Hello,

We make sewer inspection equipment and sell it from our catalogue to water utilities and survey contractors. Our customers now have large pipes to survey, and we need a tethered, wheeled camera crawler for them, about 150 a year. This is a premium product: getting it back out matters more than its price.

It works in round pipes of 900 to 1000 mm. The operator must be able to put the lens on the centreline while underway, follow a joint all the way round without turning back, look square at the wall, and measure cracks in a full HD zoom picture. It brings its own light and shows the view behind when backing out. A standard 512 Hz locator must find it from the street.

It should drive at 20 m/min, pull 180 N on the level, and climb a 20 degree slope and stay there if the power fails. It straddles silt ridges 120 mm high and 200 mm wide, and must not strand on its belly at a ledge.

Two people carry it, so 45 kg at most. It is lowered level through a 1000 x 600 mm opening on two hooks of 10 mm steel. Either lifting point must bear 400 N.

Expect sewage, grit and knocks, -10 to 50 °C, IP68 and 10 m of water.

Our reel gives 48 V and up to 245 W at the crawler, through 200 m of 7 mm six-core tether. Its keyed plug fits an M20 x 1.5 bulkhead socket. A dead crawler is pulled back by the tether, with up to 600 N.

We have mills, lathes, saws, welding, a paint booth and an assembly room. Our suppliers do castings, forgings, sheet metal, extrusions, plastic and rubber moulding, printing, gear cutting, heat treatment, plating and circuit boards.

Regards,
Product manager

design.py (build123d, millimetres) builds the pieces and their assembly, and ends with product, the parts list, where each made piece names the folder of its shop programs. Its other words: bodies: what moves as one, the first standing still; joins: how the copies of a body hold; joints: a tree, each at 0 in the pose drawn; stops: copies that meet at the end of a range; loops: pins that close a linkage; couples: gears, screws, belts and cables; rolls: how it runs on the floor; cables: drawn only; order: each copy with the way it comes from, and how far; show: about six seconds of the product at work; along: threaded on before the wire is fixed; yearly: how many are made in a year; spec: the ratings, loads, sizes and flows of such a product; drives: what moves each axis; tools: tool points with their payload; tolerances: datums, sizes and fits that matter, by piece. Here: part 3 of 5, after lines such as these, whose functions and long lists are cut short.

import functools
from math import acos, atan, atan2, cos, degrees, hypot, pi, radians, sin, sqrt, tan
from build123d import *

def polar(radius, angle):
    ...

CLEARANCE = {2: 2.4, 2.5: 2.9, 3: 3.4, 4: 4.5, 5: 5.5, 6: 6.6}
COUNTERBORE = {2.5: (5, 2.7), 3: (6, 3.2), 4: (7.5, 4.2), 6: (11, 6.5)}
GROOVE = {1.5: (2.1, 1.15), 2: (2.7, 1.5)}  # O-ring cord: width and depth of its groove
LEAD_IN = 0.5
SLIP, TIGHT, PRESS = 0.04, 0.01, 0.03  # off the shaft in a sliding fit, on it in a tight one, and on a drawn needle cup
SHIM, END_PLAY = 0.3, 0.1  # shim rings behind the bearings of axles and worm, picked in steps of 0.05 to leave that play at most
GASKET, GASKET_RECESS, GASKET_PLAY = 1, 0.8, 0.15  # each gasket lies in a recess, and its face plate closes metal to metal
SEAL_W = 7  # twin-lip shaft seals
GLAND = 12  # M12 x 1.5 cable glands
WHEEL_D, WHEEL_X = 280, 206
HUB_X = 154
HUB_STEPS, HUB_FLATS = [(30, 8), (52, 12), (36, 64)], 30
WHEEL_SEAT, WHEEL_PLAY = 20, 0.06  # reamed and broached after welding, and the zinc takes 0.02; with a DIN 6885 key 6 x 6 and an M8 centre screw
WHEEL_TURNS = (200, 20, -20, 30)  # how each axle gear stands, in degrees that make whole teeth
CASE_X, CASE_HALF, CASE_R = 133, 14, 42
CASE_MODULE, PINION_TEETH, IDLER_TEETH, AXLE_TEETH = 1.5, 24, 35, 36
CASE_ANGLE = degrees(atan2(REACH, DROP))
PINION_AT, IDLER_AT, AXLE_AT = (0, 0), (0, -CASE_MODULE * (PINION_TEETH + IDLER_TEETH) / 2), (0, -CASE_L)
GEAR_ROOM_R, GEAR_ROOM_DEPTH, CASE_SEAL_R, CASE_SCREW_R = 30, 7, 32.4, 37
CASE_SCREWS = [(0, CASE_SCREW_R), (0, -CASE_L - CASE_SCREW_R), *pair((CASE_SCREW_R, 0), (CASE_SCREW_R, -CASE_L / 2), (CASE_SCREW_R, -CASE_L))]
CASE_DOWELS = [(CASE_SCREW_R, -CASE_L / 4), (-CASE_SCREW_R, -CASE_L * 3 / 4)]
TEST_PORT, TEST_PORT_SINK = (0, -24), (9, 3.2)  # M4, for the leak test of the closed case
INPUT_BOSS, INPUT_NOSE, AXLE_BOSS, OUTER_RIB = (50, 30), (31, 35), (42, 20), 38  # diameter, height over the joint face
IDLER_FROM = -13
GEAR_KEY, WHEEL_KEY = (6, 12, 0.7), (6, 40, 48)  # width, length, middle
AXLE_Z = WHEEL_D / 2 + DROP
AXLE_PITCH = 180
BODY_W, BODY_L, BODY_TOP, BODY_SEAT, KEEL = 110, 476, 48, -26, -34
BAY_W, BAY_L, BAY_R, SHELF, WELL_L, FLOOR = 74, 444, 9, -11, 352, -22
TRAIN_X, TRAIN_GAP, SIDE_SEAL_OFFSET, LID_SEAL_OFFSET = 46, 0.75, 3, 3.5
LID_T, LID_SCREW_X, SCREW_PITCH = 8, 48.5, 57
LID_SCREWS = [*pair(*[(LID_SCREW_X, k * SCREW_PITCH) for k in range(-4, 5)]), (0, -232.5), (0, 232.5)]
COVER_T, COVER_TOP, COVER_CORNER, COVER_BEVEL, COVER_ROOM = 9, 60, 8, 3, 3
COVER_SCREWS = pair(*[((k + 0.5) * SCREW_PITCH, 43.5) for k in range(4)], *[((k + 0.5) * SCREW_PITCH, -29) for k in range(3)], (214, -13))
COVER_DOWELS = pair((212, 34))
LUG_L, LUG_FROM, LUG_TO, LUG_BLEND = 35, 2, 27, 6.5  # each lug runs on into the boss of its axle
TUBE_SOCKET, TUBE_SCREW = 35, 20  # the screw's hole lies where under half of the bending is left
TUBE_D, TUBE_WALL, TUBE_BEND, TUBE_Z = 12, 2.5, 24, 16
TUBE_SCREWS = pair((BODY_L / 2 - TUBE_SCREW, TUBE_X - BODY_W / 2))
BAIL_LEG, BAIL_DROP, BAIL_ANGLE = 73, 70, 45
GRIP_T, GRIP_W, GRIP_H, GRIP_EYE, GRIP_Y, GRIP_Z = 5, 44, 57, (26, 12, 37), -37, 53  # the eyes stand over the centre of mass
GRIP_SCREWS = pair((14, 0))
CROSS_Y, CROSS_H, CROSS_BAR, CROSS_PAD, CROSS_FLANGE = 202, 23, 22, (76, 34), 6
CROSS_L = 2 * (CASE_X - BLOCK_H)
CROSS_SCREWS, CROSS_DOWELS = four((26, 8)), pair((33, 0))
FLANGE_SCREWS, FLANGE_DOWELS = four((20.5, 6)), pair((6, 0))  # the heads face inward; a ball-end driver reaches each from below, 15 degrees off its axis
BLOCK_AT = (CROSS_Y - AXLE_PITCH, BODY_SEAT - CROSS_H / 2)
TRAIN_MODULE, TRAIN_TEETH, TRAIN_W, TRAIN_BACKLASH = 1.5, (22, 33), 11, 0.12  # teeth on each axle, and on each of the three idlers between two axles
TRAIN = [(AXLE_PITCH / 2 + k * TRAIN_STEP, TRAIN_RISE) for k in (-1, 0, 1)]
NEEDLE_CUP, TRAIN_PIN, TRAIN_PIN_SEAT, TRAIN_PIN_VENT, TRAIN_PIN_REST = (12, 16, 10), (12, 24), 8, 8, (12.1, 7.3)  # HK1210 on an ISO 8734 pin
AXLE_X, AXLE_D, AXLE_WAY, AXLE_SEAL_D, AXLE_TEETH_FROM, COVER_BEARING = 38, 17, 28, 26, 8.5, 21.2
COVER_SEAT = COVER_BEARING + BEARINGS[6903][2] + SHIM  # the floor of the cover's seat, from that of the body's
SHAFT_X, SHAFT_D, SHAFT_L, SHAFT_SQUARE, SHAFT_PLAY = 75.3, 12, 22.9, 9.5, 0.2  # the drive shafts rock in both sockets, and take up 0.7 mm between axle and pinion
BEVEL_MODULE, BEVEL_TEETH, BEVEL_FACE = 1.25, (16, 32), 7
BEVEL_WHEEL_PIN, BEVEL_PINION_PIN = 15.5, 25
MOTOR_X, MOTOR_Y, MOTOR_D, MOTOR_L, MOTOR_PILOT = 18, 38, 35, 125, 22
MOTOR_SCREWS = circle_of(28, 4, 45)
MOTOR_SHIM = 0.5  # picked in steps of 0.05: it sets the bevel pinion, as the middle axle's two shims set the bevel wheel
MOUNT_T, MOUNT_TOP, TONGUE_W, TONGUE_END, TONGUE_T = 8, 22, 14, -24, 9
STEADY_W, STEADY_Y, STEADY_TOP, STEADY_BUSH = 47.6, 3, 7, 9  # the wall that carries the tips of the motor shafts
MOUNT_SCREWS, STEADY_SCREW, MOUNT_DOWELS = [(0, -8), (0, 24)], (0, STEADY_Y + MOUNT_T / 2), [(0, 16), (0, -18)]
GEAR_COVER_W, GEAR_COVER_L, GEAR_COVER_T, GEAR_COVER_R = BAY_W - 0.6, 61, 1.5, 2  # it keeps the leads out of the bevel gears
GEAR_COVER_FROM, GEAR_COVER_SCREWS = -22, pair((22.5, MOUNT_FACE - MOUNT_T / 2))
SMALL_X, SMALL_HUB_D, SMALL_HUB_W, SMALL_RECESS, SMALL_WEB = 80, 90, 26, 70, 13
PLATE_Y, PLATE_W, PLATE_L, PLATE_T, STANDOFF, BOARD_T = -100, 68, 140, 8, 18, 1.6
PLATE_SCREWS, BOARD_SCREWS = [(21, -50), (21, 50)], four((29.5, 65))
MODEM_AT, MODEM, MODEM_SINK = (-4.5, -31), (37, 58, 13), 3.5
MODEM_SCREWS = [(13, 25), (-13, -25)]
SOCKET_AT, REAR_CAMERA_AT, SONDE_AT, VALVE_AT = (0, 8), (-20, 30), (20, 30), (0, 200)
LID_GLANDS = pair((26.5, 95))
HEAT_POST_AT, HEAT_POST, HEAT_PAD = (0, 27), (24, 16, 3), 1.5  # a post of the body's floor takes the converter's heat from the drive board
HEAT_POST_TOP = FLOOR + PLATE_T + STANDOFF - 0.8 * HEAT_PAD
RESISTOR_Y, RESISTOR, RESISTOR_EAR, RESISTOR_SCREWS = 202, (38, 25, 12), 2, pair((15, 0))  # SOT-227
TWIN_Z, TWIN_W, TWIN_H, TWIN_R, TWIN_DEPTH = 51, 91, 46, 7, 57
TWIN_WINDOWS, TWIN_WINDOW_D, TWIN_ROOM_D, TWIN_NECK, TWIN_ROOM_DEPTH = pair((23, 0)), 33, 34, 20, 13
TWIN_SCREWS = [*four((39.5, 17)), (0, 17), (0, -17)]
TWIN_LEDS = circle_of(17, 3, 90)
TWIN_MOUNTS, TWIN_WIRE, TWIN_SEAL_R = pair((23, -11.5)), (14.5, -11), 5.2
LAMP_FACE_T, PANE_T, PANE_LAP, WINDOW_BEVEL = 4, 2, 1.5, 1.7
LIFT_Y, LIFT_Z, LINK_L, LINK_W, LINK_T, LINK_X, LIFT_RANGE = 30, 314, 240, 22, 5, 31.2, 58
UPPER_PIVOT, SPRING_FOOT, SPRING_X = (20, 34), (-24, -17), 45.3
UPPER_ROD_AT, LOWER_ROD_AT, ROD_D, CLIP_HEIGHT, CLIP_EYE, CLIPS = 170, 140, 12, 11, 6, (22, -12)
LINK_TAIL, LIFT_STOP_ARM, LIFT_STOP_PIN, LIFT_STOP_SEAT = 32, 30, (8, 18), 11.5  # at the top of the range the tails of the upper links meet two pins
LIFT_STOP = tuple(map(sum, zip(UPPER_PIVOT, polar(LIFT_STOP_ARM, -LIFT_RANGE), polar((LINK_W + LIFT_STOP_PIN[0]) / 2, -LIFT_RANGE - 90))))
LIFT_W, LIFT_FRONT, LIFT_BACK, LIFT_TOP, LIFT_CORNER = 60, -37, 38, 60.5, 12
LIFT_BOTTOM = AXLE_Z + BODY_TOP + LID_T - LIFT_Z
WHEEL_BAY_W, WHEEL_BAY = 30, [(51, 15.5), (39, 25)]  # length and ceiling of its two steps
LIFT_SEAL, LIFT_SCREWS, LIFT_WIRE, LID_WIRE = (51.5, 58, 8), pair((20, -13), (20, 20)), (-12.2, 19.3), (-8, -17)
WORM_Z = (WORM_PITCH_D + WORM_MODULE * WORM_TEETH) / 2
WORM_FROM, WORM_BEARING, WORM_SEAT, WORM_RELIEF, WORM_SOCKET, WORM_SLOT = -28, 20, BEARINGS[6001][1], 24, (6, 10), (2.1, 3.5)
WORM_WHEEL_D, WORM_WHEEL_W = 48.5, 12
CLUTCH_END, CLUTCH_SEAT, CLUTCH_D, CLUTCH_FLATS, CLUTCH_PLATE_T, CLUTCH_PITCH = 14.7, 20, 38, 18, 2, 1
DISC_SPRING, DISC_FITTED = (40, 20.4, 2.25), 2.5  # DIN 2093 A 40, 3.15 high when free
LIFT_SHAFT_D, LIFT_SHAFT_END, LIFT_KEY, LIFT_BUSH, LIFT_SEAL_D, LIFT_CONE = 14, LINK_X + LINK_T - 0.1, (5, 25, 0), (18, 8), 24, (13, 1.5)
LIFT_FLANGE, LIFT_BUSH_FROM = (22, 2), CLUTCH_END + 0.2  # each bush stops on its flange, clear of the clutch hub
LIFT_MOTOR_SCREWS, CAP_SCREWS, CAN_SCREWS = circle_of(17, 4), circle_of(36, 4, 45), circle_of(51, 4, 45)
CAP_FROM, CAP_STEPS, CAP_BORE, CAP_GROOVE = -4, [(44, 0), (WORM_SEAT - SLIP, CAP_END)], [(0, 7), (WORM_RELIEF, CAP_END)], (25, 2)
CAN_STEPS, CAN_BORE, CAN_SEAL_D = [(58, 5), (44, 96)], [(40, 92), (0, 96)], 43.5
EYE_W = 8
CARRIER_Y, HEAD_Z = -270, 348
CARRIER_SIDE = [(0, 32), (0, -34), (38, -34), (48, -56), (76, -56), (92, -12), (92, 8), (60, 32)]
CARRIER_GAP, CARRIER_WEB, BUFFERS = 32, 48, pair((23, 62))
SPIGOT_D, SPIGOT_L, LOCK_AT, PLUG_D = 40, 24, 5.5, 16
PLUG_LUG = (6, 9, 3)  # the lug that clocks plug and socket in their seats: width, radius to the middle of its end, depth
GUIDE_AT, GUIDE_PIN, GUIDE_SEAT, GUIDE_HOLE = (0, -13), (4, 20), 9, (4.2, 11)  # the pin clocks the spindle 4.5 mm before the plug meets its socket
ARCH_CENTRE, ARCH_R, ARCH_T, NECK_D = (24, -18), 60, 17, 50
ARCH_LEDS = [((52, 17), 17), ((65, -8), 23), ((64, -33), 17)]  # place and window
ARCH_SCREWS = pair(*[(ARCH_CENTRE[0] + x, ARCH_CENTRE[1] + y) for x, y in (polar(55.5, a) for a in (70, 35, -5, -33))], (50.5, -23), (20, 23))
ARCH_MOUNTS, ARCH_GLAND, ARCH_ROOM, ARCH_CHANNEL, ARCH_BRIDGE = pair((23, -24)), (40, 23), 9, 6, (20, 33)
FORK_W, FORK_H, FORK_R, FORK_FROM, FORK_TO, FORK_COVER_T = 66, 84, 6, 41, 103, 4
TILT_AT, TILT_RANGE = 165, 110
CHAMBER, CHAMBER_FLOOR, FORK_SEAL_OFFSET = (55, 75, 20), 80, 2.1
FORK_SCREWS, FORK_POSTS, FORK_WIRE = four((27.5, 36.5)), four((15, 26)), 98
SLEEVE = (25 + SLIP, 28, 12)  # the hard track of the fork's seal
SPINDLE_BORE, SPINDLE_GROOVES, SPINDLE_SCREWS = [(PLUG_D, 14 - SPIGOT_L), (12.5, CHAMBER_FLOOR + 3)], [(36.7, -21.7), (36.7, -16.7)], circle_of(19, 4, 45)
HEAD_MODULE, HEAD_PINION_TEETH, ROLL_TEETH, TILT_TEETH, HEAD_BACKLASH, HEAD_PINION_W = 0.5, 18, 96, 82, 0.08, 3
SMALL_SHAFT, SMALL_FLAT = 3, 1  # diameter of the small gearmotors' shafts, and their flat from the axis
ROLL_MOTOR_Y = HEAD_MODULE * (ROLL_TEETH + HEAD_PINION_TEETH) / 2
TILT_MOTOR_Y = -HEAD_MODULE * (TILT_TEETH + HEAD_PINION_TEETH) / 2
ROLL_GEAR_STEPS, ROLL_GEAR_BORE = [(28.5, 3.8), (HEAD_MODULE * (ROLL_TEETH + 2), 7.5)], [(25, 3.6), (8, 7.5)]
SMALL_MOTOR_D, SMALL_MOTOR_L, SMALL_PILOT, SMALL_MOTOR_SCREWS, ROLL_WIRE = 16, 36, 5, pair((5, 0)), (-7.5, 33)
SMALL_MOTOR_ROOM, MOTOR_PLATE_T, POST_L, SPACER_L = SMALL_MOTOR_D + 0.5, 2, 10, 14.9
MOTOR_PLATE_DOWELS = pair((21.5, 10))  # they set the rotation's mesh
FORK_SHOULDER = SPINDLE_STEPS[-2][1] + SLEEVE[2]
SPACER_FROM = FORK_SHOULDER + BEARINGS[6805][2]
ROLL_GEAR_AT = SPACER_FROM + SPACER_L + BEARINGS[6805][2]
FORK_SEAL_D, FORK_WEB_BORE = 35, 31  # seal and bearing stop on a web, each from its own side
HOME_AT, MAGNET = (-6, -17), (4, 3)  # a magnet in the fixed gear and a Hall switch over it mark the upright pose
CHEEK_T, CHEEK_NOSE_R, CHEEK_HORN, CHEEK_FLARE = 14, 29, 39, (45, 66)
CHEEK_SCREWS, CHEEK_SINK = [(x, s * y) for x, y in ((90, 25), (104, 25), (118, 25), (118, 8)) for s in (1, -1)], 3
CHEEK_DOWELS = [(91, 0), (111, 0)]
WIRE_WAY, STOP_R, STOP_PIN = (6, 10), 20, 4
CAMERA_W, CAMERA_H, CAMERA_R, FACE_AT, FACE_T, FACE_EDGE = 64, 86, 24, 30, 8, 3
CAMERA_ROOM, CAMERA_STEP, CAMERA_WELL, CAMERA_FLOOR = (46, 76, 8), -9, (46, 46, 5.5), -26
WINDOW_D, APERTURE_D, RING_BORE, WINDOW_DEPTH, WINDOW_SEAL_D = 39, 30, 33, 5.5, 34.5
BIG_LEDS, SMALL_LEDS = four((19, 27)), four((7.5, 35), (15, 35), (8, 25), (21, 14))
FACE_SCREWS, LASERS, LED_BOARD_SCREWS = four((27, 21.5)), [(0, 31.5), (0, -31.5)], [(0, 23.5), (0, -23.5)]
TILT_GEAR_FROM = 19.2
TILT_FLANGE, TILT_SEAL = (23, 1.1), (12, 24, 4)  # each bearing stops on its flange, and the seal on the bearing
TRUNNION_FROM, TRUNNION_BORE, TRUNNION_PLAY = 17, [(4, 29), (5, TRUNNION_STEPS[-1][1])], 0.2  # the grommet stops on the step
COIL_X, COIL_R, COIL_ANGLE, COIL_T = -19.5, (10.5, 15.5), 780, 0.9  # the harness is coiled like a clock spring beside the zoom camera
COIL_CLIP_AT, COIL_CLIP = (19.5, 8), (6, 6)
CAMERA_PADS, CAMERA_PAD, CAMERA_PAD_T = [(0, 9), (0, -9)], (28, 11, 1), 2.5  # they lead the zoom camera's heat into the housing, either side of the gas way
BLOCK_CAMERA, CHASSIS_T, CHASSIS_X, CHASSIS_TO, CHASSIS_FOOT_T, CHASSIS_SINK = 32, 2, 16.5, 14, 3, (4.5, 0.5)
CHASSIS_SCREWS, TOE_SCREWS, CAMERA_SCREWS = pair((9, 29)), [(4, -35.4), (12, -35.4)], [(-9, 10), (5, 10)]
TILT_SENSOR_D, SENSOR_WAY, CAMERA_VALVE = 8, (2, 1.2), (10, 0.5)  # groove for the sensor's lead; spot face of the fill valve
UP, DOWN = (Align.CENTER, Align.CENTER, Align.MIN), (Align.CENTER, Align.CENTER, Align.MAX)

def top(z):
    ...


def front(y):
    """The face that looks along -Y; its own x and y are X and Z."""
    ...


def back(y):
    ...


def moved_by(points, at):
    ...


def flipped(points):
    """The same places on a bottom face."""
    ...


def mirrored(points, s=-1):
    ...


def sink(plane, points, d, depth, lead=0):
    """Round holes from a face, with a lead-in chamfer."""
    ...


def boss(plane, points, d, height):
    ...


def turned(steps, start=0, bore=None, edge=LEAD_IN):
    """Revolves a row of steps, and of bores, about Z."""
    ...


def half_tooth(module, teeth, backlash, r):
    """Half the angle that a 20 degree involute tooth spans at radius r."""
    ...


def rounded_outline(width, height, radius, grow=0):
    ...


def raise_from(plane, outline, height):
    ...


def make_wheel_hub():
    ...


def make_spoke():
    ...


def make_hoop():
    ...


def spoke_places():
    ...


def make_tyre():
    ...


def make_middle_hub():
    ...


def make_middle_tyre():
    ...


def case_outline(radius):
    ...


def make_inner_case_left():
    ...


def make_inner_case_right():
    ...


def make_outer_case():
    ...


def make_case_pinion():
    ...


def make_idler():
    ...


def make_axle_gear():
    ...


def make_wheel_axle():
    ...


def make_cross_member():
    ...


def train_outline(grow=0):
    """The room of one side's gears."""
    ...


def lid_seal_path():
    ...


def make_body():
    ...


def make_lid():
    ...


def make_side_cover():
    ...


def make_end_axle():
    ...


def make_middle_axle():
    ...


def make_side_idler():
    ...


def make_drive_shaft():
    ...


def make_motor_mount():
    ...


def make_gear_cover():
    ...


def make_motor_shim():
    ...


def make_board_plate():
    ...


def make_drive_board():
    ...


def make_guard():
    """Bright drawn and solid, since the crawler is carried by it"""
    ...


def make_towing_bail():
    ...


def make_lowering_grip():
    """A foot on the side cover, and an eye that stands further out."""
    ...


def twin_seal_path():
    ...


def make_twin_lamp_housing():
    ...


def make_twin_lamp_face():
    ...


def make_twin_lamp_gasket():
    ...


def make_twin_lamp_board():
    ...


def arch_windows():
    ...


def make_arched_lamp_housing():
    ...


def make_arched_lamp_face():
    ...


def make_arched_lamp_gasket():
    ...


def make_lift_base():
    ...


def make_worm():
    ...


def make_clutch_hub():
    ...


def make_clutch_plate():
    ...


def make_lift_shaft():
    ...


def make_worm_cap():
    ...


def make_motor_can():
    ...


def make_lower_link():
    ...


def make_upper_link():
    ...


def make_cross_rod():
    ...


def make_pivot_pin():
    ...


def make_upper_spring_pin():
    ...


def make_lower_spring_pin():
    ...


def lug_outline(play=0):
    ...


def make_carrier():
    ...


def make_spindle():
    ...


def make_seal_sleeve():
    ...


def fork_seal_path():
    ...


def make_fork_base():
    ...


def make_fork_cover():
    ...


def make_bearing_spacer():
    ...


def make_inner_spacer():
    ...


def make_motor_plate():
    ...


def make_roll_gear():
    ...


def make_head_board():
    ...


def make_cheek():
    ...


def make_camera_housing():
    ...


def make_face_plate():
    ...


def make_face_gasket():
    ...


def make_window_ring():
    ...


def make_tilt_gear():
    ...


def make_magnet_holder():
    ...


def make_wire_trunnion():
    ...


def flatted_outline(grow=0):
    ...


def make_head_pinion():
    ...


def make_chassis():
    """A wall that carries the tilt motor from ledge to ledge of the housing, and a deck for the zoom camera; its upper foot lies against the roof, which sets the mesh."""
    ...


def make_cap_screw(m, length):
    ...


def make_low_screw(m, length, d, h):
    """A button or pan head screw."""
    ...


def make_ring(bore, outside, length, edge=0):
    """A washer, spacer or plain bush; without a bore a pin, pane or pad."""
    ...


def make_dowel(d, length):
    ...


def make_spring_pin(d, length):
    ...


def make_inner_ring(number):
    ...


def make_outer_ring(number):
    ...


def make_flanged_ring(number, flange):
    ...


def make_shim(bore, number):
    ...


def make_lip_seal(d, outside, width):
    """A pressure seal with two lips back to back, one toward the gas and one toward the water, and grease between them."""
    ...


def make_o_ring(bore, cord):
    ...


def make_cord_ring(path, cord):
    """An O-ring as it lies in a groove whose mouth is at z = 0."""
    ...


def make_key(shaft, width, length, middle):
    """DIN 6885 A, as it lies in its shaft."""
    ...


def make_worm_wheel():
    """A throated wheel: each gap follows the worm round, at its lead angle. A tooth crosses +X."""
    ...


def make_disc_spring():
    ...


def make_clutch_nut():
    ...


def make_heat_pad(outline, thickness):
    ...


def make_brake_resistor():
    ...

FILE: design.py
def make_bevel(teeth, mate, bore, hub, pin, start):
    """A straight bevel gear with its apex at the origin, pinned through its hub; the first gap lies at the angle start."""
    m, cone = BEVEL_MODULE, atan2(teeth, mate)
    reach, (r, z) = m * hypot(teeth, mate) / 2, (m * teeth / 2, m * mate / 2)
    toe, spur = 1 - BEVEL_FACE / reach, teeth / cos(cone)
    heel = lambda out, k=1: (k * (r + out * cos(cone)), k * (z - out * sin(cone)))
    back_face = heel(-1.9 * m)
    outline = [heel(m), heel(m, toe), heel(-1.4 * m, toe), (bore / 2, heel(-1.4 * m, toe)[1]), (bore / 2, hub[-1][1]), *hub[::-1], (hub[0][0], back_face[1]), back_face]
    side_line = [polar(m * (spur / 2 + k), 180 / spur - half_tooth(m, spur, 0.1, m * (spur / 2 + k))) for k in (-1.25, -0.5, 0, 0.5, 1.3)]
    gap = [(x - m * spur / 2, y) for x, y in side_line + flipped(side_line)[::-1]]
    section = lambda k: Wire.make_polygon([(heel(out, k)[0], k * y, heel(out, k)[1]) for out, y in gap])
    cutter = Solid.make_loft([section(toe - 0.1), section(1.1)], ruled=True)
    with BuildPart() as gear:
        revolve(Face(Wire.make_polygon([(x, 0, y) for x, y in outline])), Axis.Z)
        with PolarLocations(0, teeth, start):
            add(cutter, mode=Mode.SUBTRACT)
        sink(front(-hub[0][0]), [(0, pin[1])], pin[0], 2 * hub[0][0])
    return gear.part


def make_bevel_pinion():
    return make_bevel(*BEVEL_TEETH, 8, [(7.5, 28.5)], (3, BEVEL_PINION_PIN), 180 / BEVEL_TEETH[0])


def make_bevel_wheel():
    return make_bevel(*BEVEL_TEETH[::-1], 12, [(10, 18.6), (7.5, 18.6), (7.5, AXLE_X - MOTOR_X - 0.05)], (4, BEVEL_WHEEL_PIN), 0)


def make_gearmotor(steps, pilot, shaft, screws, m, depth):
    """The case, behind its mounting face at z = 0: encoder, brake, motor and gearhead."""
    with BuildPart() as motor:
        turned([*steps[1:], pilot], steps[0], edge=0.3)
        sink(top(pilot[1]), [(0, 0)], shaft + 0.1, pilot[1] + 8.1)
        sink(top(0), screws, m, depth)
    return motor.part


def make_drive_motor():
    return make_gearmotor([-MOTOR_L, (28, -115), (33, -100), (32, -48), (MOTOR_D, 0)], (MOTOR_PILOT - SLIP, 3), 8, MOTOR_SCREWS, 3, 9.5)


def make_drive_motor_shaft():
    with BuildPart() as shaft:
        turned([(8, MOTOR_Y - STEADY_Y)], -8)
        sink(front(-4), [(0, MOTOR_Y - BEVEL_PINION_PIN)], 3, 8)
    return shaft.part


def make_lift_motor():
    return make_gearmotor([-78, (22, -68), (25, -39), (26, 0)], (12 - SLIP, 1.5), 6, LIFT_MOTOR_SCREWS, 2.5, 6)


def make_lift_motor_shaft():
    with BuildPart() as shaft:
        turned([(WORM_SOCKET[0] - SLIP, 15)], -8)
        with Locations(Pos(0, 0, 8) * Rot(0, 90, 0)):
            Cylinder(1, 11)
    return shaft.part


def make_head_motor():
    return make_gearmotor([-SMALL_MOTOR_L, (13, -31), (15.5, -15), (SMALL_MOTOR_D, 0)], (SMALL_PILOT - SLIP, 1), SMALL_SHAFT, SMALL_MOTOR_SCREWS, 2, 4.5)


def make_head_motor_shaft():
    with BuildPart() as shaft:
        turned([(SMALL_SHAFT - SLIP, 3.2)], -8, edge=0)
        raise_from(top(3.2), flatted_outline(-SLIP / 2), HEAD_PINION_W)
    return shaft.part


def make_stepped(steps, start=0, bore=None, edge=0.3):
    """A round bought part."""
    with BuildPart() as part:
        turned(steps, start, bore, edge)
    return part.part


def make_fitting(steps, start, bore, across, hexagon):
    """A round bought part with a hexagon that starts at z = 0."""
    with BuildPart() as part:
        with BuildSketch():
            RegularPolygon(across / 2, 6, major_radius=False)
            Circle(across / 2 - 1, mode=Mode.SUBTRACT)
        extrude(amount=hexagon)
        turned(steps, start, bore, 0.3)
    return part.part


def make_lift_bush():
    (d, length), (flange, thickness) = LIFT_BUSH, LIFT_FLANGE
    return make_stepped([(d, length - thickness), (flange, length)], bore=[(LIFT_SHAFT_D, length)])


def make_buffer():
    with BuildPart() as buffer:
        Cone(5.05, 6, 6, align=DOWN)
    return buffer.part


def make_gland():
    return make_fitting([(GLAND, 0), (14, 3.5), (12, 5.5), (16.7, 17), (13, 22)], -8, [(6, 22)], 15, 3.5)


def make_fill_valve():
    return make_fitting([(5, 0), (7, 3), (5, 4), (7.5, 9)], -4.5, None, 8, 3)


def make_standoff():
    return make_fitting([(3, 0), (5, STANDOFF)], -6, [(0, STANDOFF - 7), (3, STANDOFF)], 5.5, STANDOFF)


def make_tether_socket():
    socket = make_fitting([(20, 0), (23, 4), (20, 16)], -16, [(0, 6), (13, 16)], 24, 4)
    with BuildPart() as keyed:
        add(socket)
        with Locations((0, 6.5, 6)):
            Box(2, 2, 10, align=UP)
    return keyed.part


def make_head_plug():
    """Its face lies at z = 0; the rib on its nose and the lug on its body stand in line."""
    with BuildPart() as plug:
        turned([(11, 0), (PLUG_D - SLIP, 12)], -6.5, edge=0.3)
        raise_from(top(0), lug_outline(SLIP), PLUG_LUG[2])
        with Locations((0, 5.5, 0)):
            Box(1.5, 1.6, 6, align=DOWN)
    return plug.part


def make_head_socket():
    with BuildPart() as socket:
        turned([(PLUG_D - SLIP, 0)], -12, edge=0.3)
        raise_from(top(-PLUG_LUG[2]), lug_outline(SLIP), PLUG_LUG[2])
        sink(top(0), [(0, 0)], 11.1, 6, 0.3)
        with Locations((0, 5.5, 0)):
            Box(1.8, 2, 6, align=DOWN, mode=Mode.SUBTRACT)
    return socket.part


def make_coil_clip():
    """A slit post that pinches the flat harness."""
    d, height = COIL_CLIP
    with BuildPart() as clip:
        Cylinder(d / 2, height, align=UP)
        with Locations(top(1)):
            Box(d, COIL_T, height, align=UP, mode=Mode.SUBTRACT)
    return clip.part


def make_modem():
    """A potted unit that two screws hold down."""
    with BuildPart() as modem:
        raise_from(top(0), rounded_outline(*MODEM[:2], 2), MODEM[2])
        sink(top(MODEM[2]), MODEM_SCREWS, CLEARANCE[3], MODEM[2])
        sink(top(MODEM[2]), MODEM_SCREWS, COUNTERBORE[3][0], MODEM_SINK)
    return modem.part


def make_spring_half(steps, bore=None):
    """A gas spring's tube or rod along Z, with its eye about X at the origin."""
    with BuildPart() as half:
        turned(steps, 6, bore, 0.3)
        with Locations(Rot(0, 90, 0)):
            Cylinder(7, EYE_W)
            Cylinder(4.02, EYE_W, mode=Mode.SUBTRACT)
    return half.part


def make_cable_grip(place):
    sleeve, eye, wire = make_stepped([(11, 12), (9, 110)], 0, [(7, 110)]), TUBE_D / 2 + 0.82, 0.8
    collar = (place * Pos(0, -4.5, 6)).position
    with BuildPart() as grip:
        with Locations(Plane(eye * collar.normalized(), z_dir=collar)):
            Cylinder(wire - 0.05, collar.length - eye, align=UP)
        with Locations(Rot(0, 90, 0)):
            Torus(eye, wire)
        add(place * sleeve)
    return grip.part


def make_cable_clip():
    """A band about a rod along Z, and across it an eye in which the cable slides."""
    with BuildPart() as clip:
        Cylinder(ROD_D / 2 + 1.5, 8)
        with Locations(Pos(0, CLIP_HEIGHT) * Rot(0, 90, 0)):
            Cylinder(CLIP_EYE / 2 + 1.5, 6)
            Cylinder(CLIP_EYE / 2, 2 * ROD_D, mode=Mode.SUBTRACT)
        Cylinder(ROD_D / 2, 8, mode=Mode.SUBTRACT)
    return clip.part


def make_reflector(d, cups):
    """A plated reflector that stands on its LED board; cups: place and mouth."""
    height = 6.2 if len(cups) == 1 else 10
    with BuildPart() as reflector:
        if len(cups) == 1:
            Cone(4.5, d / 2, height, align=UP)
        else:
            Cylinder(d / 2, height, align=UP)
            sink(top(height), [(0, 0)], CLEARANCE[2.5], height)
            sink(top(height), [(0, 0)], COUNTERBORE[2.5][0], height - 3)
        for at, mouth in cups:
            with Locations(at):
                Cone(3.5 if len(cups) == 1 else 2.8, mouth / 2, height, align=UP, mode=Mode.SUBTRACT)
    return reflector.part


def make_zoom_camera():
    with BuildPart() as camera:
        raise_from(top(-24), rounded_outline(BLOCK_CAMERA, BLOCK_CAMERA, 3), 42)
        boss(top(18), [(0, 0)], 29, 13.5)
        with Locations(top(31.5)):
            Cone(8, 13.5, 4, align=DOWN, mode=Mode.SUBTRACT)
        with Locations(top(17)):
            Sphere(13)
        sink(back(BLOCK_CAMERA / 2), mirrored(CAMERA_SCREWS), 2, 4.5)
    return camera.part


# ---------------------------------------------------------------- where everything stands

SIDES = {"left": 1, "right": -1}
CORNERS = [(s, e) for s in (1, -1) for e in (-1, 1)]  # left front, left rear, right front, right rear
FLIP = Rot(180, 0, 0)
TILT_Y = CARRIER_Y - TILT_AT
DECK_Z = AXLE_Z + BODY_TOP + LID_T
BOARD_Z = AXLE_Z + FLOOR + PLATE_T + STANDOFF


def side(s, x, y, z, turn=0):
    """Z looks out of side s, Y is up."""
    return Plane((s * x, y, z), (0, s, 0), (s, 0, 0)).location * Rot(0, 0, turn)


def ahead(x, y, z):
    return Plane((x, y, z), (1, 0, 0), (0, -1, 0)).location


def astern(x, y, z):
    return Plane((x, y, z), (-1, 0, 0), (0, 1, 0)).location

def spread(place, points, z=0, turn=Rot()):
    return [place * Pos(x, y, z) * turn for x, y in points]


def each(places, points, z=0, turn=Rot()):
    return [p for place in places for p in spread(place, points, z, turn)]


def lifted(places, *heights):
    return [place * Pos(0, 0, z) for place in places for z in heights]


def across_axis(place, z, length):
    """A cross pin's place: along Y through the axis, at z."""
    return place * Pos(0, -length / 2, z) * Rot(-90, 0, 0)


def meshed(gear, at, teeth):
    """How a gear stands that meshes with another; each is (place, teeth, turn)."""
    (x, y), mate, turn = gear
    toward = degrees(atan2(at[1] - y, at[0] - x))
    return at, teeth, (toward + 180 + 180 / teeth - (turn - toward) * mate / teeth) % (360 / teeth)


def gear_train(hand):
    """From the middle axle outward: three idlers and the end axle, and then the pinion, idler and axle gear in their case."""
    gears = [((0, 0), TRAIN_TEETH[0], 0)]
    for at, teeth in [*[(at, TRAIN_TEETH[1]) for at in mirrored(TRAIN, hand)], ((hand * AXLE_PITCH, 0), TRAIN_TEETH[0])]:
        gears.append(meshed(gears[-1], at, teeth))
    gears.append((PINION_AT, PINION_TEETH, gears[-1][2] - hand * CASE_ANGLE))
    for at, teeth in ((IDLER_AT, IDLER_TEETH), (AXLE_AT, AXLE_TEETH)):
        gears.append(meshed(gears[-1], at, teeth))
    return [Pos(*at) * Rot(0, 0, turn) for at, _, turn in gears[1:]]


tractor, lid_at = Pos(0, 0, AXLE_Z), Pos(0, 0, AXLE_Z + BODY_TOP)
covers = [side(s, BODY_W / 2, 0, AXLE_Z) for s in (1, -1)]
middle_axles = [side(s, AXLE_X, 0, AXLE_Z) for s in (1, -1)]
trains = [gear_train(s * e) for s, e in CORNERS]
side_idlers = [side(s, TRAIN_X, 0, AXLE_Z) * place for (s, _), train in zip(CORNERS, trains) for place in train[:3]]
end_axles = [side(s, AXLE_X, 0, AXLE_Z) * train[3] for (s, _), train in zip(CORNERS, trains)]
axles = [end_axles[0], middle_axles[0], end_axles[1], end_axles[2], middle_axles[1], end_axles[3]]
grips = [side(s, BODY_W / 2 + COVER_T, GRIP_Y, AXLE_Z + GRIP_Z) for s in (1, -1)]
motors = [ahead(s * MOTOR_X, MOTOR_Y, AXLE_Z) for s in (1, -1)]
pinions = [astern(s * MOTOR_X, 0, AXLE_Z) for s in (1, -1)]
bevels = [side(s, MOTOR_X, 0, AXLE_Z) for s in (1, -1)]
middle_wheels = [side(s, SMALL_X, 0, AXLE_Z) for s in (1, -1)]
cases = [side(s, CASE_X, e * AXLE_PITCH, AXLE_Z, s * e * CASE_ANGLE) for s, e in CORNERS]
case_pinions, idlers = ([case * train[k] for case, train in zip(cases, trains)] for k in (4, 5))
wheel_axles = [case * train[6] * Rot(0, 0, turn) for case, train, turn in zip(cases, trains, WHEEL_TURNS)]
wheels = lifted(wheel_axles, WHEEL_X - CASE_X)
members = [Pos(0, e * CROSS_Y, AXLE_Z + BLOCK_AT[1]) for e in (-1, 1)]
flanges = [side(s, CROSS_L / 2, e * CROSS_Y, AXLE_Z + BLOCK_AT[1]) for s, e in CORNERS]
plate_at, board_at = Pos(0, PLATE_Y, AXLE_Z + FLOOR), Pos(0, PLATE_Y, BOARD_Z)
resistor_at = Pos(0, RESISTOR_Y, AXLE_Z + SHELF)
twin = ahead(0, -BODY_L / 2, AXLE_Z + TWIN_Z)
twin_floor, gasket_at = TWIN_DEPTH - TWIN_ROOM_DEPTH, -(GASKET + GASKET_RECESS) / 2
socket_at = astern(SOCKET_AT[0], BODY_L / 2, AXLE_Z + SOCKET_AT[1])
TETHER = [(0, 0, 62), (0, 0, 170), (0, 3.5 - AXLE_Z - SOCKET_AT[1], 380), (0, 3.5 - AXLE_Z - SOCKET_AT[1], 560)]  # from the socket down to the floor
TETHER_WAY = (Vector(TETHER[2]) - Vector(TETHER[1])).normalized()
grip_at = socket_at * Plane(Vector(TETHER[1]) + 70 * TETHER_WAY, (1, 0, 0), TETHER_WAY).location
bail_bar = Pos(0, BODY_L / 2 - TUBE_SOCKET + BAIL_LEG, AXLE_Z + TUBE_Z) * Pos(0, *polar(BAIL_DROP, -BAIL_ANGLE))
lift_at, worm_at = Pos(0, LIFT_Y, LIFT_Z), astern(0, LIFT_Y, LIFT_Z + WORM_Z)
lift_shaft_at, lift_motor_at = side(1, 0, LIFT_Y, LIFT_Z), ahead(0, LIFT_Y + LIFT_BACK, LIFT_Z + WORM_Z)
lift_sides = [side(s, 0, LIFT_Y, LIFT_Z) for s in (1, -1)]
clutch_at = lift_shaft_at * Pos(0, 0, WORM_WHEEL_W / 2)
UPPER_Y, UPPER_Z = LIFT_Y + UPPER_PIVOT[0], LIFT_Z + UPPER_PIVOT[1]
PIVOTS = [(LIFT_Y - LINK_L, LIFT_Z), (UPPER_Y - LINK_L, UPPER_Z), (UPPER_Y, UPPER_Z)]
pivots = [side(s, LIFT_W / 2, y, z) for y, z in PIVOTS for s in (1, -1)]
SPRING_TOP = Vector(-SPRING_X, UPPER_Y - UPPER_ROD_AT, UPPER_Z)
SPRING_BOTTOM = Vector(-SPRING_X, LIFT_Y + SPRING_FOOT[0], LIFT_Z + SPRING_FOOT[1])
SPRING_WAY = (SPRING_BOTTOM - SPRING_TOP).normalized()
upper_rod, lower_rod = side(1, 0, SPRING_TOP.Y, UPPER_Z), side(1, 0, LIFT_Y - LOWER_ROD_AT, LIFT_Z)
upper_stud, lower_stud = side(-1, LINK_X + LINK_T, SPRING_TOP.Y, SPRING_TOP.Z), side(-1, LIFT_W / 2, SPRING_BOTTOM.Y, SPRING_BOTTOM.Z)
head, camera_at = ahead(0, CARRIER_Y, HEAD_Z), ahead(0, TILT_Y, HEAD_Z)
face_at = camera_at * Pos(0, 0, FACE_AT)
cheeks = [side(s, FORK_W / 2, TILT_Y, HEAD_Z, 90 - 90 * s) for s in (1, -1)]
trunnions = [side(s, 0, TILT_Y, HEAD_Z) for s in (1, -1)]
head_motors = [head * Pos(0, ROLL_MOTOR_Y, CHAMBER_FLOOR), side(1, CHASSIS_X, TILT_Y, HEAD_Z + TILT_MOTOR_Y)]
head_shafts = [head_motors[0], head_motors[1] * Rot(0, 0, 90)]
arch_spots = [at for at, _ in arch_windows()]
small_spots, large_spots = [at for at, d in arch_windows() if d == ARCH_LEDS[0][1]], [at for at, d in arch_windows() if d == ARCH_LEDS[1][1]]

if __name__ == "__main__":
    def copies(piece, places):
        return [place * piece for place in places]

    screw, pan_screw, sealing_screw = make_cap_screw, make_low_screw(2, 5, 4, 1.6), make_low_screw(4, 5, 8, 3.1)
    washer, wheel_washer = make_ring(5.3, 15, 1.2), make_ring(8.4, 30, 3)
    assembly = Compound(children=[
        tractor * make_body(),  # Body-1
        lid_at * make_lid(),  # Lid-1
        lid_at * make_cord_ring(lid_seal_path(), 2),  # Lid O-ring-1
        *copies(screw(4, 12), spread(lid_at, LID_SCREWS, LID_T - COUNTERBORE[4][1])),  # Lid screw
        *copies(make_side_cover(), covers),  # Side cover
        *copies(make_cord_ring(train_outline(SIDE_SEAL_OFFSET), 2), covers),  # Side cover O-ring
        *copies(make_dowel(4, 12), each(covers, COVER_DOWELS, -7)),  # Side cover dowel
        *copies(screw(4, 12), each(covers, COVER_SCREWS, COVER_T - COUNTERBORE[4][1])),  # Side cover screw
        *copies(make_lowering_grip(), grips),  # Lowering grip
        *copies(screw(4, 12), each(grips, GRIP_SCREWS, GRIP_T)),  # Grip screw
        Pos(0, TUBE_SOCKET - BODY_L / 2, AXLE_Z + TUBE_Z) * Rot(0, 0, 180) * make_guard(),  # Guard tube-1
        Pos(0, BODY_L / 2 - TUBE_SOCKET, AXLE_Z + TUBE_Z) * make_towing_bail(),  # Towing bail-1
        *copies(screw(3, 25), each([cover * back(LUG_TO).location for cover in covers], TUBE_SCREWS)),  # Tube screw
        *copies(make_end_axle(), end_axles),  # End axle
        *copies(make_middle_axle(), middle_axles),  # Middle axle
        *copies(make_outer_ring(6903), lifted(axles, SHIM, COVER_BEARING)),  # Axle bearing outer ring
        *copies(make_inner_ring(6903), lifted(axles, SHIM, COVER_BEARING)),  # Axle bearing inner ring
        *copies(make_shim(22, 6903), lifted(axles, 0, COVER_SEAT - SHIM)),  # Axle shim
        *copies(make_lip_seal(AXLE_D, AXLE_SEAL_D, SEAL_W), lifted(axles, COVER_SEAT)),  # Axle seal
        *copies(make_side_idler(), side_idlers),  # Side idler
        *copies(make_ring(NEEDLE_CUP[0] + SLIP, NEEDLE_CUP[1] + PRESS, NEEDLE_CUP[2], 0.3), lifted(side_idlers, 1)),  # Side idler bearing
        *copies(make_ring(0, *TRAIN_PIN, LEAD_IN), lifted(side_idlers, -TRAIN_PIN_SEAT)),  # Side idler pin
        *copies(make_drive_shaft(), lifted(end_axles, SHAFT_X - AXLE_X)),  # Drive shaft
        *copies(make_bevel_wheel(), bevels),  # Bevel wheel
        *copies(make_spring_pin(4, 20), [across_axis(p, BEVEL_WHEEL_PIN, 20) for p in bevels]),  # Bevel wheel pin
        tractor * make_motor_mount(),  # Motor mount-1
        *copies(screw(4, 16), spread(tractor, MOUNT_SCREWS, FLOOR + TONGUE_T)),  # Mount screw
        tractor * Pos(*STEADY_SCREW, STEADY_TOP) * screw(4, 35),  # Long mount screw-1
        *copies(make_dowel(4, 20), spread(tractor, MOUNT_DOWELS, FLOOR - 7)),  # Mount dowel
        *copies(make_motor_shim(), motors),  # Motor shim
        *copies(make_ring(8.04, STEADY_BUSH, MOUNT_T), lifted(pinions, STEADY_Y)),  # Motor shaft bush
        *copies(make_drive_motor(), motors),  # Drive gearmotor
        *copies(make_drive_motor_shaft(), motors),  # Drive gearmotor shaft
        *copies(screw(3, 16), each(motors, MOTOR_SCREWS, MOTOR_SHIM + MOUNT_T)),  # Drive motor screw
        *copies(make_bevel_pinion(), pinions),  # Bevel pinion
        *copies(make_spring_pin(3, 14), [across_axis(p, BEVEL_PINION_PIN, 14) for p in pinions]),  # Bevel pinion pin
        tractor * Pos(0, 0, MOUNT_TOP) * make_gear_cover(),  # Gear cover-1
        *copies(screw(3, 8), spread(tractor, GEAR_COVER_SCREWS, MOUNT_TOP + GEAR_COVER_T)),  # Gear cover screw
        *copies(make_middle_hub(), middle_wheels),  # Middle wheel hub
        *copies(make_middle_tyre(), middle_wheels),  # Middle tyre
        *copies(washer, lifted(middle_wheels, SMALL_WEB)),  # Middle wheel washer
        *copies(screw(5, 12), lifted(middle_wheels, SMALL_WEB + 1.2)),  # Middle wheel screw
        plate_at * make_board_plate(),  # Board plate-1
        *copies(make_ring(4.3, 12, 1), spread(plate_at, PLATE_SCREWS, PLATE_T)),  # Plate washer
        *copies(screw(4, 16), spread(plate_at, PLATE_SCREWS, PLATE_T + 1)),  # Plate screw
        plate_at * Pos(*MODEM_AT, PLATE_T) * make_modem(),  # Modem-1
        *copies(screw(3, 16), spread(plate_at, moved_by(MODEM_SCREWS, MODEM_AT), PLATE_T + MODEM[2] - MODEM_SINK)),  # Modem screw
        *copies(make_standoff(), spread(plate_at, BOARD_SCREWS, PLATE_T)),  # Standoff
        Pos(0, PLATE_Y, AXLE_Z) * Pos(*HEAT_POST_AT, HEAT_POST_TOP - 0.1 * HEAT_PAD) * make_heat_pad(HEAT_POST, HEAT_PAD),  # Heat pad-1
        board_at * make_drive_board(),  # Drive board-1
        *copies(screw(3, 6), spread(board_at, BOARD_SCREWS, BOARD_T)),  # Drive board screw
        resistor_at * make_brake_resistor(),  # Brake resistor-1
        *copies(screw(4, 8), spread(resistor_at, RESISTOR_SCREWS, RESISTOR_EAR)),  # Resistor screw
        socket_at * make_tether_socket(),  # Tether socket-1
        socket_at * make_stepped([(27, 26), (22, 56), (14, 62)], 5, [(20, 16), (0, 62)]),  # Tether plug-1
        socket_at * make_stepped([(20, 68), (17, 80), (14, 92), (11, 106)], 56, [(14, 62), (7, 106)], 1),  # Tether boot-1
        bail_bar * make_cable_grip(bail_bar.inverse() * grip_at),  # Cable grip-1
        astern(REAR_CAMERA_AT[0], BODY_L / 2, AXLE_Z + REAR_CAMERA_AT[1]) * make_stepped([(16, 0), (21, 12)], -20, [(0, 10), (15, 12)]),  # Rear camera-1
        astern(SONDE_AT[0], BODY_L / 2, AXLE_Z + SONDE_AT[1]) * make_stepped([(16, 0), (21, 55)], -20, edge=1),  # Sonde-1
        *copies(make_fill_valve(), [Pos(*VALVE_AT, DECK_Z), head * Pos(0, -FORK_H / 2, FORK_WIRE - 3) * Rot(90, 0, 0), camera_at * Pos(0, 0, CAMERA_VALVE[1] - CAMERA_H / 2) * FLIP]),  # Fill valve
        *copies(make_gland(), [*spread(Pos(), LID_GLANDS, DECK_Z), astern(0, CARRIER_Y + CARRIER_WEB, HEAD_Z), head * Pos(*ARCH_GLAND) * FLIP]),  # Cable gland
        *copies(make_buffer(), spread(Pos(0, CARRIER_Y), BUFFERS, DECK_Z, FLIP)),  # Buffer
        twin * make_twin_lamp_housing(),  # Twin lamp housing-1
        twin * FLIP * make_cord_ring(twin_seal_path(), 1.5),  # Twin lamp O-ring-1
        *copies(screw(4, 20), spread(twin, TWIN_MOUNTS, 12)),  # Twin lamp mounting screw
        twin * Pos(0, 0, twin_floor) * make_twin_lamp_board(),  # Twin lamp board-1
        *copies(make_reflector(32.5, [(at, 14) for at in TWIN_LEDS]), spread(twin, TWIN_WINDOWS, twin_floor + BOARD_T)),  # Triple reflector
        *copies(screw(2.5, 10), spread(twin, TWIN_WINDOWS, twin_floor + BOARD_T + 3)),  # Reflector screw
        twin * Pos(0, 0, TWIN_DEPTH + gasket_at) * make_twin_lamp_gasket(),  # Twin lamp gasket-1
        twin * Pos(0, 0, TWIN_DEPTH) * make_twin_lamp_face(),  # Twin lamp face-1
        *copies(make_ring(0, TWIN_WINDOW_D + 2, PANE_T), spread(twin, TWIN_WINDOWS, TWIN_DEPTH)),  # Twin lamp pane
        *copies(screw(2.5, 8), spread(twin, TWIN_SCREWS, TWIN_DEPTH + LAMP_FACE_T - 2.5)),  # Twin lamp face screw
        *copies(make_cross_member(), members),  # Cross member
        *copies(make_dowel(6, 16), each(members, CROSS_DOWELS, CROSS_H / 2 - 10)),  # Cross member dowel
        *copies(screw(6, 25), each(members, CROSS_SCREWS, COUNTERBORE[6][1] - CROSS_H / 2, FLIP)),  # Cross member screw
        *copies(make_dowel(6, 16), each(flanges, FLANGE_DOWELS, -10)),  # Flange dowel
        *copies(screw(5, 16), each(flanges, FLANGE_SCREWS, -CROSS_FLANGE, FLIP)),  # Flange screw
        *copies(make_inner_case_right(), cases[::3]),  # Inner gear case A
        *copies(make_inner_case_left(), cases[1:3]),  # Inner gear case B
        *copies(make_outer_case(), cases),  # Outer gear case
        *copies(make_cord_ring(case_outline(CASE_SEAL_R), 2), cases),  # Gear case O-ring
        *copies(make_dowel(4, 12), each(cases, CASE_DOWELS, -6)),  # Gear case dowel
        *copies(screw(4, 16), each(cases, CASE_SCREWS, CASE_HALF - 5)),  # Gear case screw
        *copies(sealing_screw, each(cases, [TEST_PORT], AXLE_BOSS[1] - TEST_PORT_SINK[1])),  # Test port screw
        *copies(make_case_pinion(), case_pinions),  # Case pinion
        *copies(make_outer_ring(6804), lifted(cases, -CASE_HALF, GEAR_ROOM_DEPTH)),  # Pinion bearing outer ring
        *copies(make_inner_ring(6804), lifted(cases, -CASE_HALF, GEAR_ROOM_DEPTH)),  # Pinion bearing inner ring
        *copies(make_lip_seal(20, 28, SEAL_W), lifted(cases, 2 - INPUT_NOSE[1])),  # Pinion seal
        *copies(make_idler(), idlers),  # Idler gear
        *copies(make_outer_ring(6901), lifted(idlers, IDLER_FROM, GEAR_ROOM_DEPTH)),  # Idler bearing outer ring
        *copies(make_inner_ring(6901), lifted(idlers, IDLER_FROM, GEAR_ROOM_DEPTH)),  # Idler bearing inner ring
        *copies(make_wheel_axle(), wheel_axles),  # Wheel axle
        *copies(make_axle_gear(), wheel_axles),  # Axle gear
        *copies(make_key(25, *GEAR_KEY), wheel_axles),  # Gear key
        *copies(make_outer_ring(6805), lifted(wheel_axles, -CASE_HALF, GEAR_ROOM_DEPTH)),  # Wheel bearing outer ring
        *copies(make_inner_ring(6805), lifted(wheel_axles, -CASE_HALF, GEAR_ROOM_DEPTH)),  # Wheel bearing inner ring
        *copies(make_lip_seal(25, 33, 4), lifted(wheel_axles, CASE_HALF + 0.5)),  # Wheel seal
        *copies(make_key(WHEEL_SEAT, *WHEEL_KEY), wheel_axles),  # Wheel key
        *copies(make_wheel_hub(), lifted(wheel_axles, HUB_X - CASE_X)),  # Wheel hub
        *copies(make_spoke(), [wheel * place for wheel in wheels for place in spoke_places()]),  # Spoke
        *copies(make_hoop(), wheels),  # Hoop
        *copies(make_tyre(), wheels),  # Tyre
        *copies(wheel_washer, lifted(wheel_axles, HUB_X - CASE_X + HUB_STEPS[-1][1])),  # Wheel washer
        *copies(screw(8, 20), lifted(wheel_axles, HUB_X - CASE_X + HUB_STEPS[-1][1] + 3)),  # Wheel screw
        lift_at * make_lift_base(),  # Lift base-1
        lift_at * Pos(0, 0, LIFT_BOTTOM) * FLIP * make_cord_ring(rounded_outline(*LIFT_SEAL), 2),  # Lift base O-ring-1
        *copies(screw(5, 16), spread(lift_at, LIFT_SCREWS, LIFT_BOTTOM - LID_T, FLIP)),  # Lift base screw
        lift_motor_at * make_lift_motor(),  # Lift gearmotor-1
        lift_motor_at * Rot(0, 0, 90) * make_lift_motor_shaft(),  # Lift gearmotor shaft-1
        *copies(screw(2.5, 10), spread(lift_motor_at, LIFT_MOTOR_SCREWS, 5)),  # Lift motor screw
        worm_at * Pos(0, 0, LIFT_BACK) * make_motor_can(),  # Motor can-1
        worm_at * Pos(0, 0, LIFT_BACK + 0.75 - GROOVE[1.5][1]) * make_o_ring(CAN_SEAL_D - 1.5, 1.5),  # Motor can O-ring-1
        *copies(screw(3, 10), spread(worm_at, CAN_SCREWS, LIFT_BACK + CAN_STEPS[0][1])),  # Motor can screw
        worm_at * Rot(0, 0, -90) * make_worm(),  # Worm-1
        *copies(make_outer_ring(6001), lifted([worm_at], WORM_FROM, WORM_BEARING)),  # Worm bearing outer ring
        *copies(make_inner_ring(6001), lifted([worm_at], WORM_FROM, WORM_BEARING)),  # Worm bearing inner ring
        worm_at * Pos(0, 0, WORM_FROM - SHIM) * make_shim(20, 6001),  # Worm shim-1
        worm_at * Pos(0, 0, LIFT_FRONT) * make_worm_cap(),  # Worm cap-1
        worm_at * Pos(0, 0, LIFT_FRONT + CAP_GROOVE[1] + GROOVE[2][0] / 2) * make_o_ring(CAP_GROOVE[0], 2),  # Worm cap O-ring-1
        *copies(screw(3, 10), spread(worm_at, CAP_SCREWS, LIFT_FRONT + CAP_FROM, FLIP)),  # Worm cap screw
        lift_shaft_at * make_lift_shaft(),  # Lift shaft-1
        lift_shaft_at * make_key(LIFT_SHAFT_D, *LIFT_KEY),  # Lift key-1
        lift_shaft_at * make_clutch_hub(),  # Clutch hub-1
        lift_shaft_at * Rot(0, 0, 90) * make_worm_wheel(),  # Worm wheel-1
        clutch_at * make_clutch_plate(),  # Clutch plate-1
        clutch_at * Pos(0, 0, CLUTCH_PLATE_T) * make_disc_spring(),  # Clutch disc spring-1
        clutch_at * Pos(0, 0, CLUTCH_PLATE_T + DISC_FITTED) * make_clutch_nut(),  # Clutch nut-1
        lift_sides[1] * Pos(0, 0, WHEEL_BAY_W / 2 - 5) * make_ring(23.1, 32, 5),  # Lift potentiometer-1
        lift_sides[1] * Pos(0, 0, CLUTCH_END - 5) * make_ring(CLUTCH_SEAT, 23, 5),  # Lift potentiometer rotor-1
        *copies(make_lift_bush(), lifted(lift_sides, LIFT_BUSH_FROM)),  # Lift shaft bush
        *copies(make_lip_seal(LIFT_SHAFT_D, LIFT_SEAL_D, SEAL_W), lifted(lift_sides, LIFT_W / 2 - SEAL_W)),  # Lift shaft seal
        *copies(make_ring(LIFT_SHAFT_D + 0.1, 26, 1), lifted(lift_sides, LINK_X - 1)),  # Thrust washer
        *copies(make_dowel(*LIFT_STOP_PIN), [side(s, LIFT_W / 2 - LIFT_STOP_SEAT, LIFT_Y + LIFT_STOP[0], LIFT_Z + LIFT_STOP[1]) for s in (1, -1)]),  # Lift stop pin
        *copies(make_lower_link(), [side(s, LINK_X, LIFT_Y, LIFT_Z, 90 + 90 * s) for s in (1, -1)]),  # Lower link
        *copies(washer, lifted(lift_sides, LINK_X + LINK_T)),  # Link washer
        *copies(screw(5, 10), lifted(lift_sides, LINK_X + LINK_T + 1.2)),  # Link screw
        *copies(make_upper_link(), [side(s, LINK_X, UPPER_Y, UPPER_Z, 90 + 90 * s) for s in (1, -1)]),  # Upper link
        *copies(make_stepped([(15, 1), (10, 1 + LINK_T)], 0, [(8.02, 1 + LINK_T)], 0), lifted(pivots, 0.2)),  # Link bush
        *copies(make_pivot_pin(), pivots),  # Pivot pin
        *copies(make_cross_rod(), [upper_rod, lower_rod]),  # Cross rod
        *copies(screw(6, 16), lifted([upper_rod, lower_rod, lower_rod * FLIP], LINK_X + LINK_T)),  # Cross rod screw
        *copies(make_cable_clip(), lifted([upper_rod], *CLIPS)),  # Cable clip
        upper_stud * make_upper_spring_pin(),  # Upper spring pin-1
        lower_stud * make_lower_spring_pin(),  # Lower spring pin-1
        upper_stud * make_ring(8.1, 11, 5),  # Upper spring spacer-1
        lower_stud * make_ring(8.1, 11, 11),  # Lower spring spacer-1
        Plane(SPRING_TOP, (1, 0, 0), SPRING_WAY).location * make_spring_half([(7, 10), (15, 108)], [(0, 14), (6.05, 108)]),  # Gas spring tube-1
        Plane(SPRING_BOTTOM, (1, 0, 0), -SPRING_WAY).location * make_spring_half([(6, 120)]),  # Gas spring rod-1
        Pos(0, CARRIER_Y, HEAD_Z) * make_carrier(),  # Head carrier-1
        head * Pos(0, 0, -SPIGOT_L - 1) * make_head_socket(),  # Head socket-1
        head * Pos(*GUIDE_AT, -SPIGOT_L - 1 - GUIDE_SEAT) * make_dowel(*GUIDE_PIN),  # Head guide pin-1
        *copies(screw(4, 12), [side(s, LIFT_W / 2 - COUNTERBORE[4][1], CARRIER_Y + LOCK_AT, HEAD_Z) for s in (1, -1)]),  # Head lock screw
        Pos(0, CARRIER_Y + SPIGOT_L, HEAD_Z + CARRIER_SIDE[0][1]) * sealing_screw,  # Vent screw-1
        head * make_arched_lamp_housing(),  # Arched lamp housing-1
        *copies(screw(4, 20), spread(head, ARCH_MOUNTS, ARCH_T - COUNTERBORE[4][1])),  # Arched lamp mounting screw
        *copies(make_stepped([(16, 1.6), (5.5, 3.6)], edge=0.6), spread(head, arch_spots, ARCH_T - ARCH_ROOM)),  # Lamp LED
        *copies(make_reflector(17.6, [((0, 0), 16.6)]), spread(head, small_spots, ARCH_T - ARCH_ROOM + 1.6)),  # Small reflector
        *copies(make_reflector(23.6, [((0, 0), 22.6)]), spread(head, large_spots, ARCH_T - ARCH_ROOM + 1.6)),  # Large reflector
        head * Pos(0, 0, ARCH_T + gasket_at) * make_arched_lamp_gasket(),  # Arched lamp gasket-1
        head * Pos(0, 0, ARCH_T) * make_arched_lamp_face(),  # Arched lamp face-1
        *copies(make_ring(0, ARCH_LEDS[0][1] + 2, PANE_T), spread(head, small_spots, ARCH_T)),  # Small lamp pane
        *copies(make_ring(0, ARCH_LEDS[1][1] + 2, PANE_T), spread(head, large_spots, ARCH_T)),  # Large lamp pane
        *copies(screw(2.5, 8), spread(head, ARCH_SCREWS, ARCH_T + LAMP_FACE_T - 2.5)),  # Arched lamp face screw
        head * make_spindle(),  # Spindle-1
        head * Pos(0, 0, FORK_FROM - 2) * make_seal_sleeve(),  # Seal sleeve-1
        *copies(make_o_ring(SPINDLE_GROOVES[0][0], 2), lifted([head], *[z + GROOVE[2][0] / 2 for _, z in SPINDLE_GROOVES])),  # Spigot O-ring
        head * Pos(0, 0, -SPIGOT_L) * make_head_plug(),  # Head plug-1
        head * make_stepped([(12.45, CHAMBER_FLOOR + 2)], CHAMBER_FLOOR - 18, [(0, CHAMBER_FLOOR - 8.1), (5.1, CHAMBER_FLOOR + 2)]),  # Slip ring stator-1
        head * Pos(0, 0, CHAMBER_FLOOR - 8) * make_ring(0, 5, 22),  # Slip ring rotor-1
        head * Pos(0, 0, ROLL_GEAR_AT) * make_roll_gear(),  # Rotation gear-1
        head * Pos(*HOME_AT, ROLL_GEAR_AT + ROLL_GEAR_STEPS[1][1] - MAGNET[1]) * make_ring(0, *MAGNET),  # Home magnet-1
        *copies(screw(2.5, 10), spread(head, SPINDLE_SCREWS, ROLL_GEAR_AT + ROLL_GEAR_STEPS[1][1])),  # Rotation gear screw
        head * make_fork_base(),  # Fork base-1
        head * Pos(0, 0, FORK_FROM + LEAD_IN) * make_lip_seal(SLEEVE[1], FORK_SEAL_D, SEAL_W),  # Fork seal-1

        *copies(make_outer_ring(6805), lifted([head], FORK_SHOULDER, SPACER_FROM + SPACER_L)),  # Fork bearing outer ring
        *copies(make_inner_ring(6805), lifted([head], FORK_SHOULDER, SPACER_FROM + SPACER_L)),  # Fork bearing inner ring
        head * Pos(0, 0, SPACER_FROM) * make_bearing_spacer(),  # Bearing spacer-1
        head * Pos(0, 0, SPACER_FROM) * make_inner_spacer(),  # Inner spacer-1
        *copies(make_dowel(3, 8), spread(head, MOTOR_PLATE_DOWELS, CHAMBER_FLOOR - 6)),  # Motor plate dowel
        head * Pos(0, 0, CHAMBER_FLOOR) * make_motor_plate(),  # Motor plate-1
        *copies(make_head_motor(), head_motors),  # Head gearmotor
        *copies(make_head_motor_shaft(), head_shafts),  # Head gearmotor shaft
        *copies(pan_screw, spread(head_motors[0], SMALL_MOTOR_SCREWS, MOTOR_PLATE_T) + spread(head_motors[1], SMALL_MOTOR_SCREWS, CHASSIS_T - CHASSIS_SINK[1])),  # Head motor screw
        *copies(make_head_pinion(), [head_shafts[0] * Pos(0, 0, 3.8), head_shafts[1] * Pos(0, 0, 3.2)]),  # Head pinion
        *copies(make_ring(3.2, 5, POST_L), spread(head, FORK_POSTS, CHAMBER_FLOOR + MOTOR_PLATE_T)),  # Head board spacer
        head * Pos(0, 0, CHAMBER_FLOOR + MOTOR_PLATE_T + POST_L) * make_head_board(),  # Head board-1
        *copies(screw(3, 20), spread(head, FORK_POSTS, CHAMBER_FLOOR + MOTOR_PLATE_T + POST_L + BOARD_T)),  # Head board screw
        head * Pos(0, 0, FORK_TO) * make_cord_ring(fork_seal_path(), 1.5),  # Fork O-ring-1
        head * Pos(0, 0, FORK_TO) * make_fork_cover(),  # Fork cover-1
        *copies(make_low_screw(3, 10, 5.7, 1.65), spread(head, FORK_SCREWS, FORK_TO + FORK_COVER_T)),  # Fork cover screw
        *copies(make_ring(2.5, 5.7, 4, 0.5), [side(-1, FORK_W / 2 - 4, CARRIER_Y - FORK_WIRE, HEAD_Z), trunnions[1] * Pos(0, 0, TRUNNION_BORE[0][1])]),  # Wire seal
        *copies(make_cheek(), cheeks),  # Cheek
        *copies(make_dowel(4, 12), each(cheeks, CHEEK_DOWELS, -7)),  # Cheek dowel
        *copies(screw(4, 20), each(cheeks, CHEEK_SCREWS, CHEEK_T - CHEEK_SINK)),  # Cheek screw
        trunnions[0] * make_tilt_gear(),  # Tilt gear-1
        trunnions[0] * Pos(0, 0, TILT_GEAR_FROM) * make_magnet_holder(),  # Magnet holder-1
        trunnions[0] * Pos(0, 0, TILT_GEAR_FROM) * make_ring(0, *MAGNET),  # Tilt magnet-1
        trunnions[0] * Pos(0, 0, CHASSIS_X) * make_ring(0, TILT_SENSOR_D - 0.1, CHASSIS_T),  # Tilt sensor-1
        trunnions[1] * make_wire_trunnion(),  # Wire trunnion-1
        camera_at * make_camera_housing(),  # Camera housing-1
        *copies(make_flanged_ring(6801, TILT_FLANGE), lifted(trunnions, CAMERA_ROOM[0] / 2)),  # Tilt bearing outer ring
        *copies(make_inner_ring(6801), lifted(trunnions, CAMERA_ROOM[0] / 2)),  # Tilt bearing inner ring
        *copies(make_lip_seal(*TILT_SEAL), lifted(trunnions, CAMERA_W / 2 - TILT_SEAL[2])),  # Tilt seal
        *copies(make_ring(12.1, 28, 0.8), lifted(trunnions, FORK_W / 2 - 0.8)),  # Tilt washer
        side(1, CAMERA_W / 2 - 6, TILT_Y - STOP_R, HEAD_Z) * make_dowel(STOP_PIN, 10),  # Tilt stop pin-1
        side(1, -CAMERA_ROOM[0] / 2, TILT_Y - COIL_CLIP_AT[1], HEAD_Z + COIL_CLIP_AT[0]) * make_coil_clip(),  # Harness clip-1
        *copies(make_heat_pad(CAMERA_PAD, CAMERA_PAD_T), spread(camera_at, CAMERA_PADS, CAMERA_FLOOR - 0.1 * CAMERA_PAD_T)),  # Camera heat pad
        camera_at * make_chassis(),  # Camera chassis-1
        *copies(screw(2.5, 8), spread(camera_at, CHASSIS_SCREWS + TOE_SCREWS, CAMERA_STEP + CHASSIS_FOOT_T)),  # Chassis screw
        camera_at * make_zoom_camera(),  # Zoom camera-1
        *copies(pan_screw, [camera_at * Pos(x, BLOCK_CAMERA / 2 + CHASSIS_T, z) * Rot(-90, 0, 0) for x, z in CAMERA_SCREWS]),  # Camera screw
        face_at * Pos(0, 0, gasket_at) * make_face_gasket(),  # Face gasket-1
        face_at * make_face_plate(),  # Face plate-1
        *copies(screw(2.5, 12), spread(face_at, FACE_SCREWS, FACE_T - COUNTERBORE[2.5][1])),  # Face screw
        face_at * Pos(0, 0, FACE_T - WINDOW_DEPTH + 0.75 - GROOVE[1.5][1]) * make_o_ring(WINDOW_SEAL_D - 1.5, 1.5),  # Window O-ring-1
        face_at * Pos(0, 0, FACE_T - WINDOW_DEPTH) * make_ring(0, WINDOW_D - 1, PANE_T),  # Window-1
        face_at * Pos(0, 0, FACE_T - WINDOW_DEPTH + PANE_T) * make_window_ring(),  # Window ring-1
        *copies(make_ring(0, 9.8, 2), spread(face_at, BIG_LEDS, FACE_T - 3)),  # Large LED lens
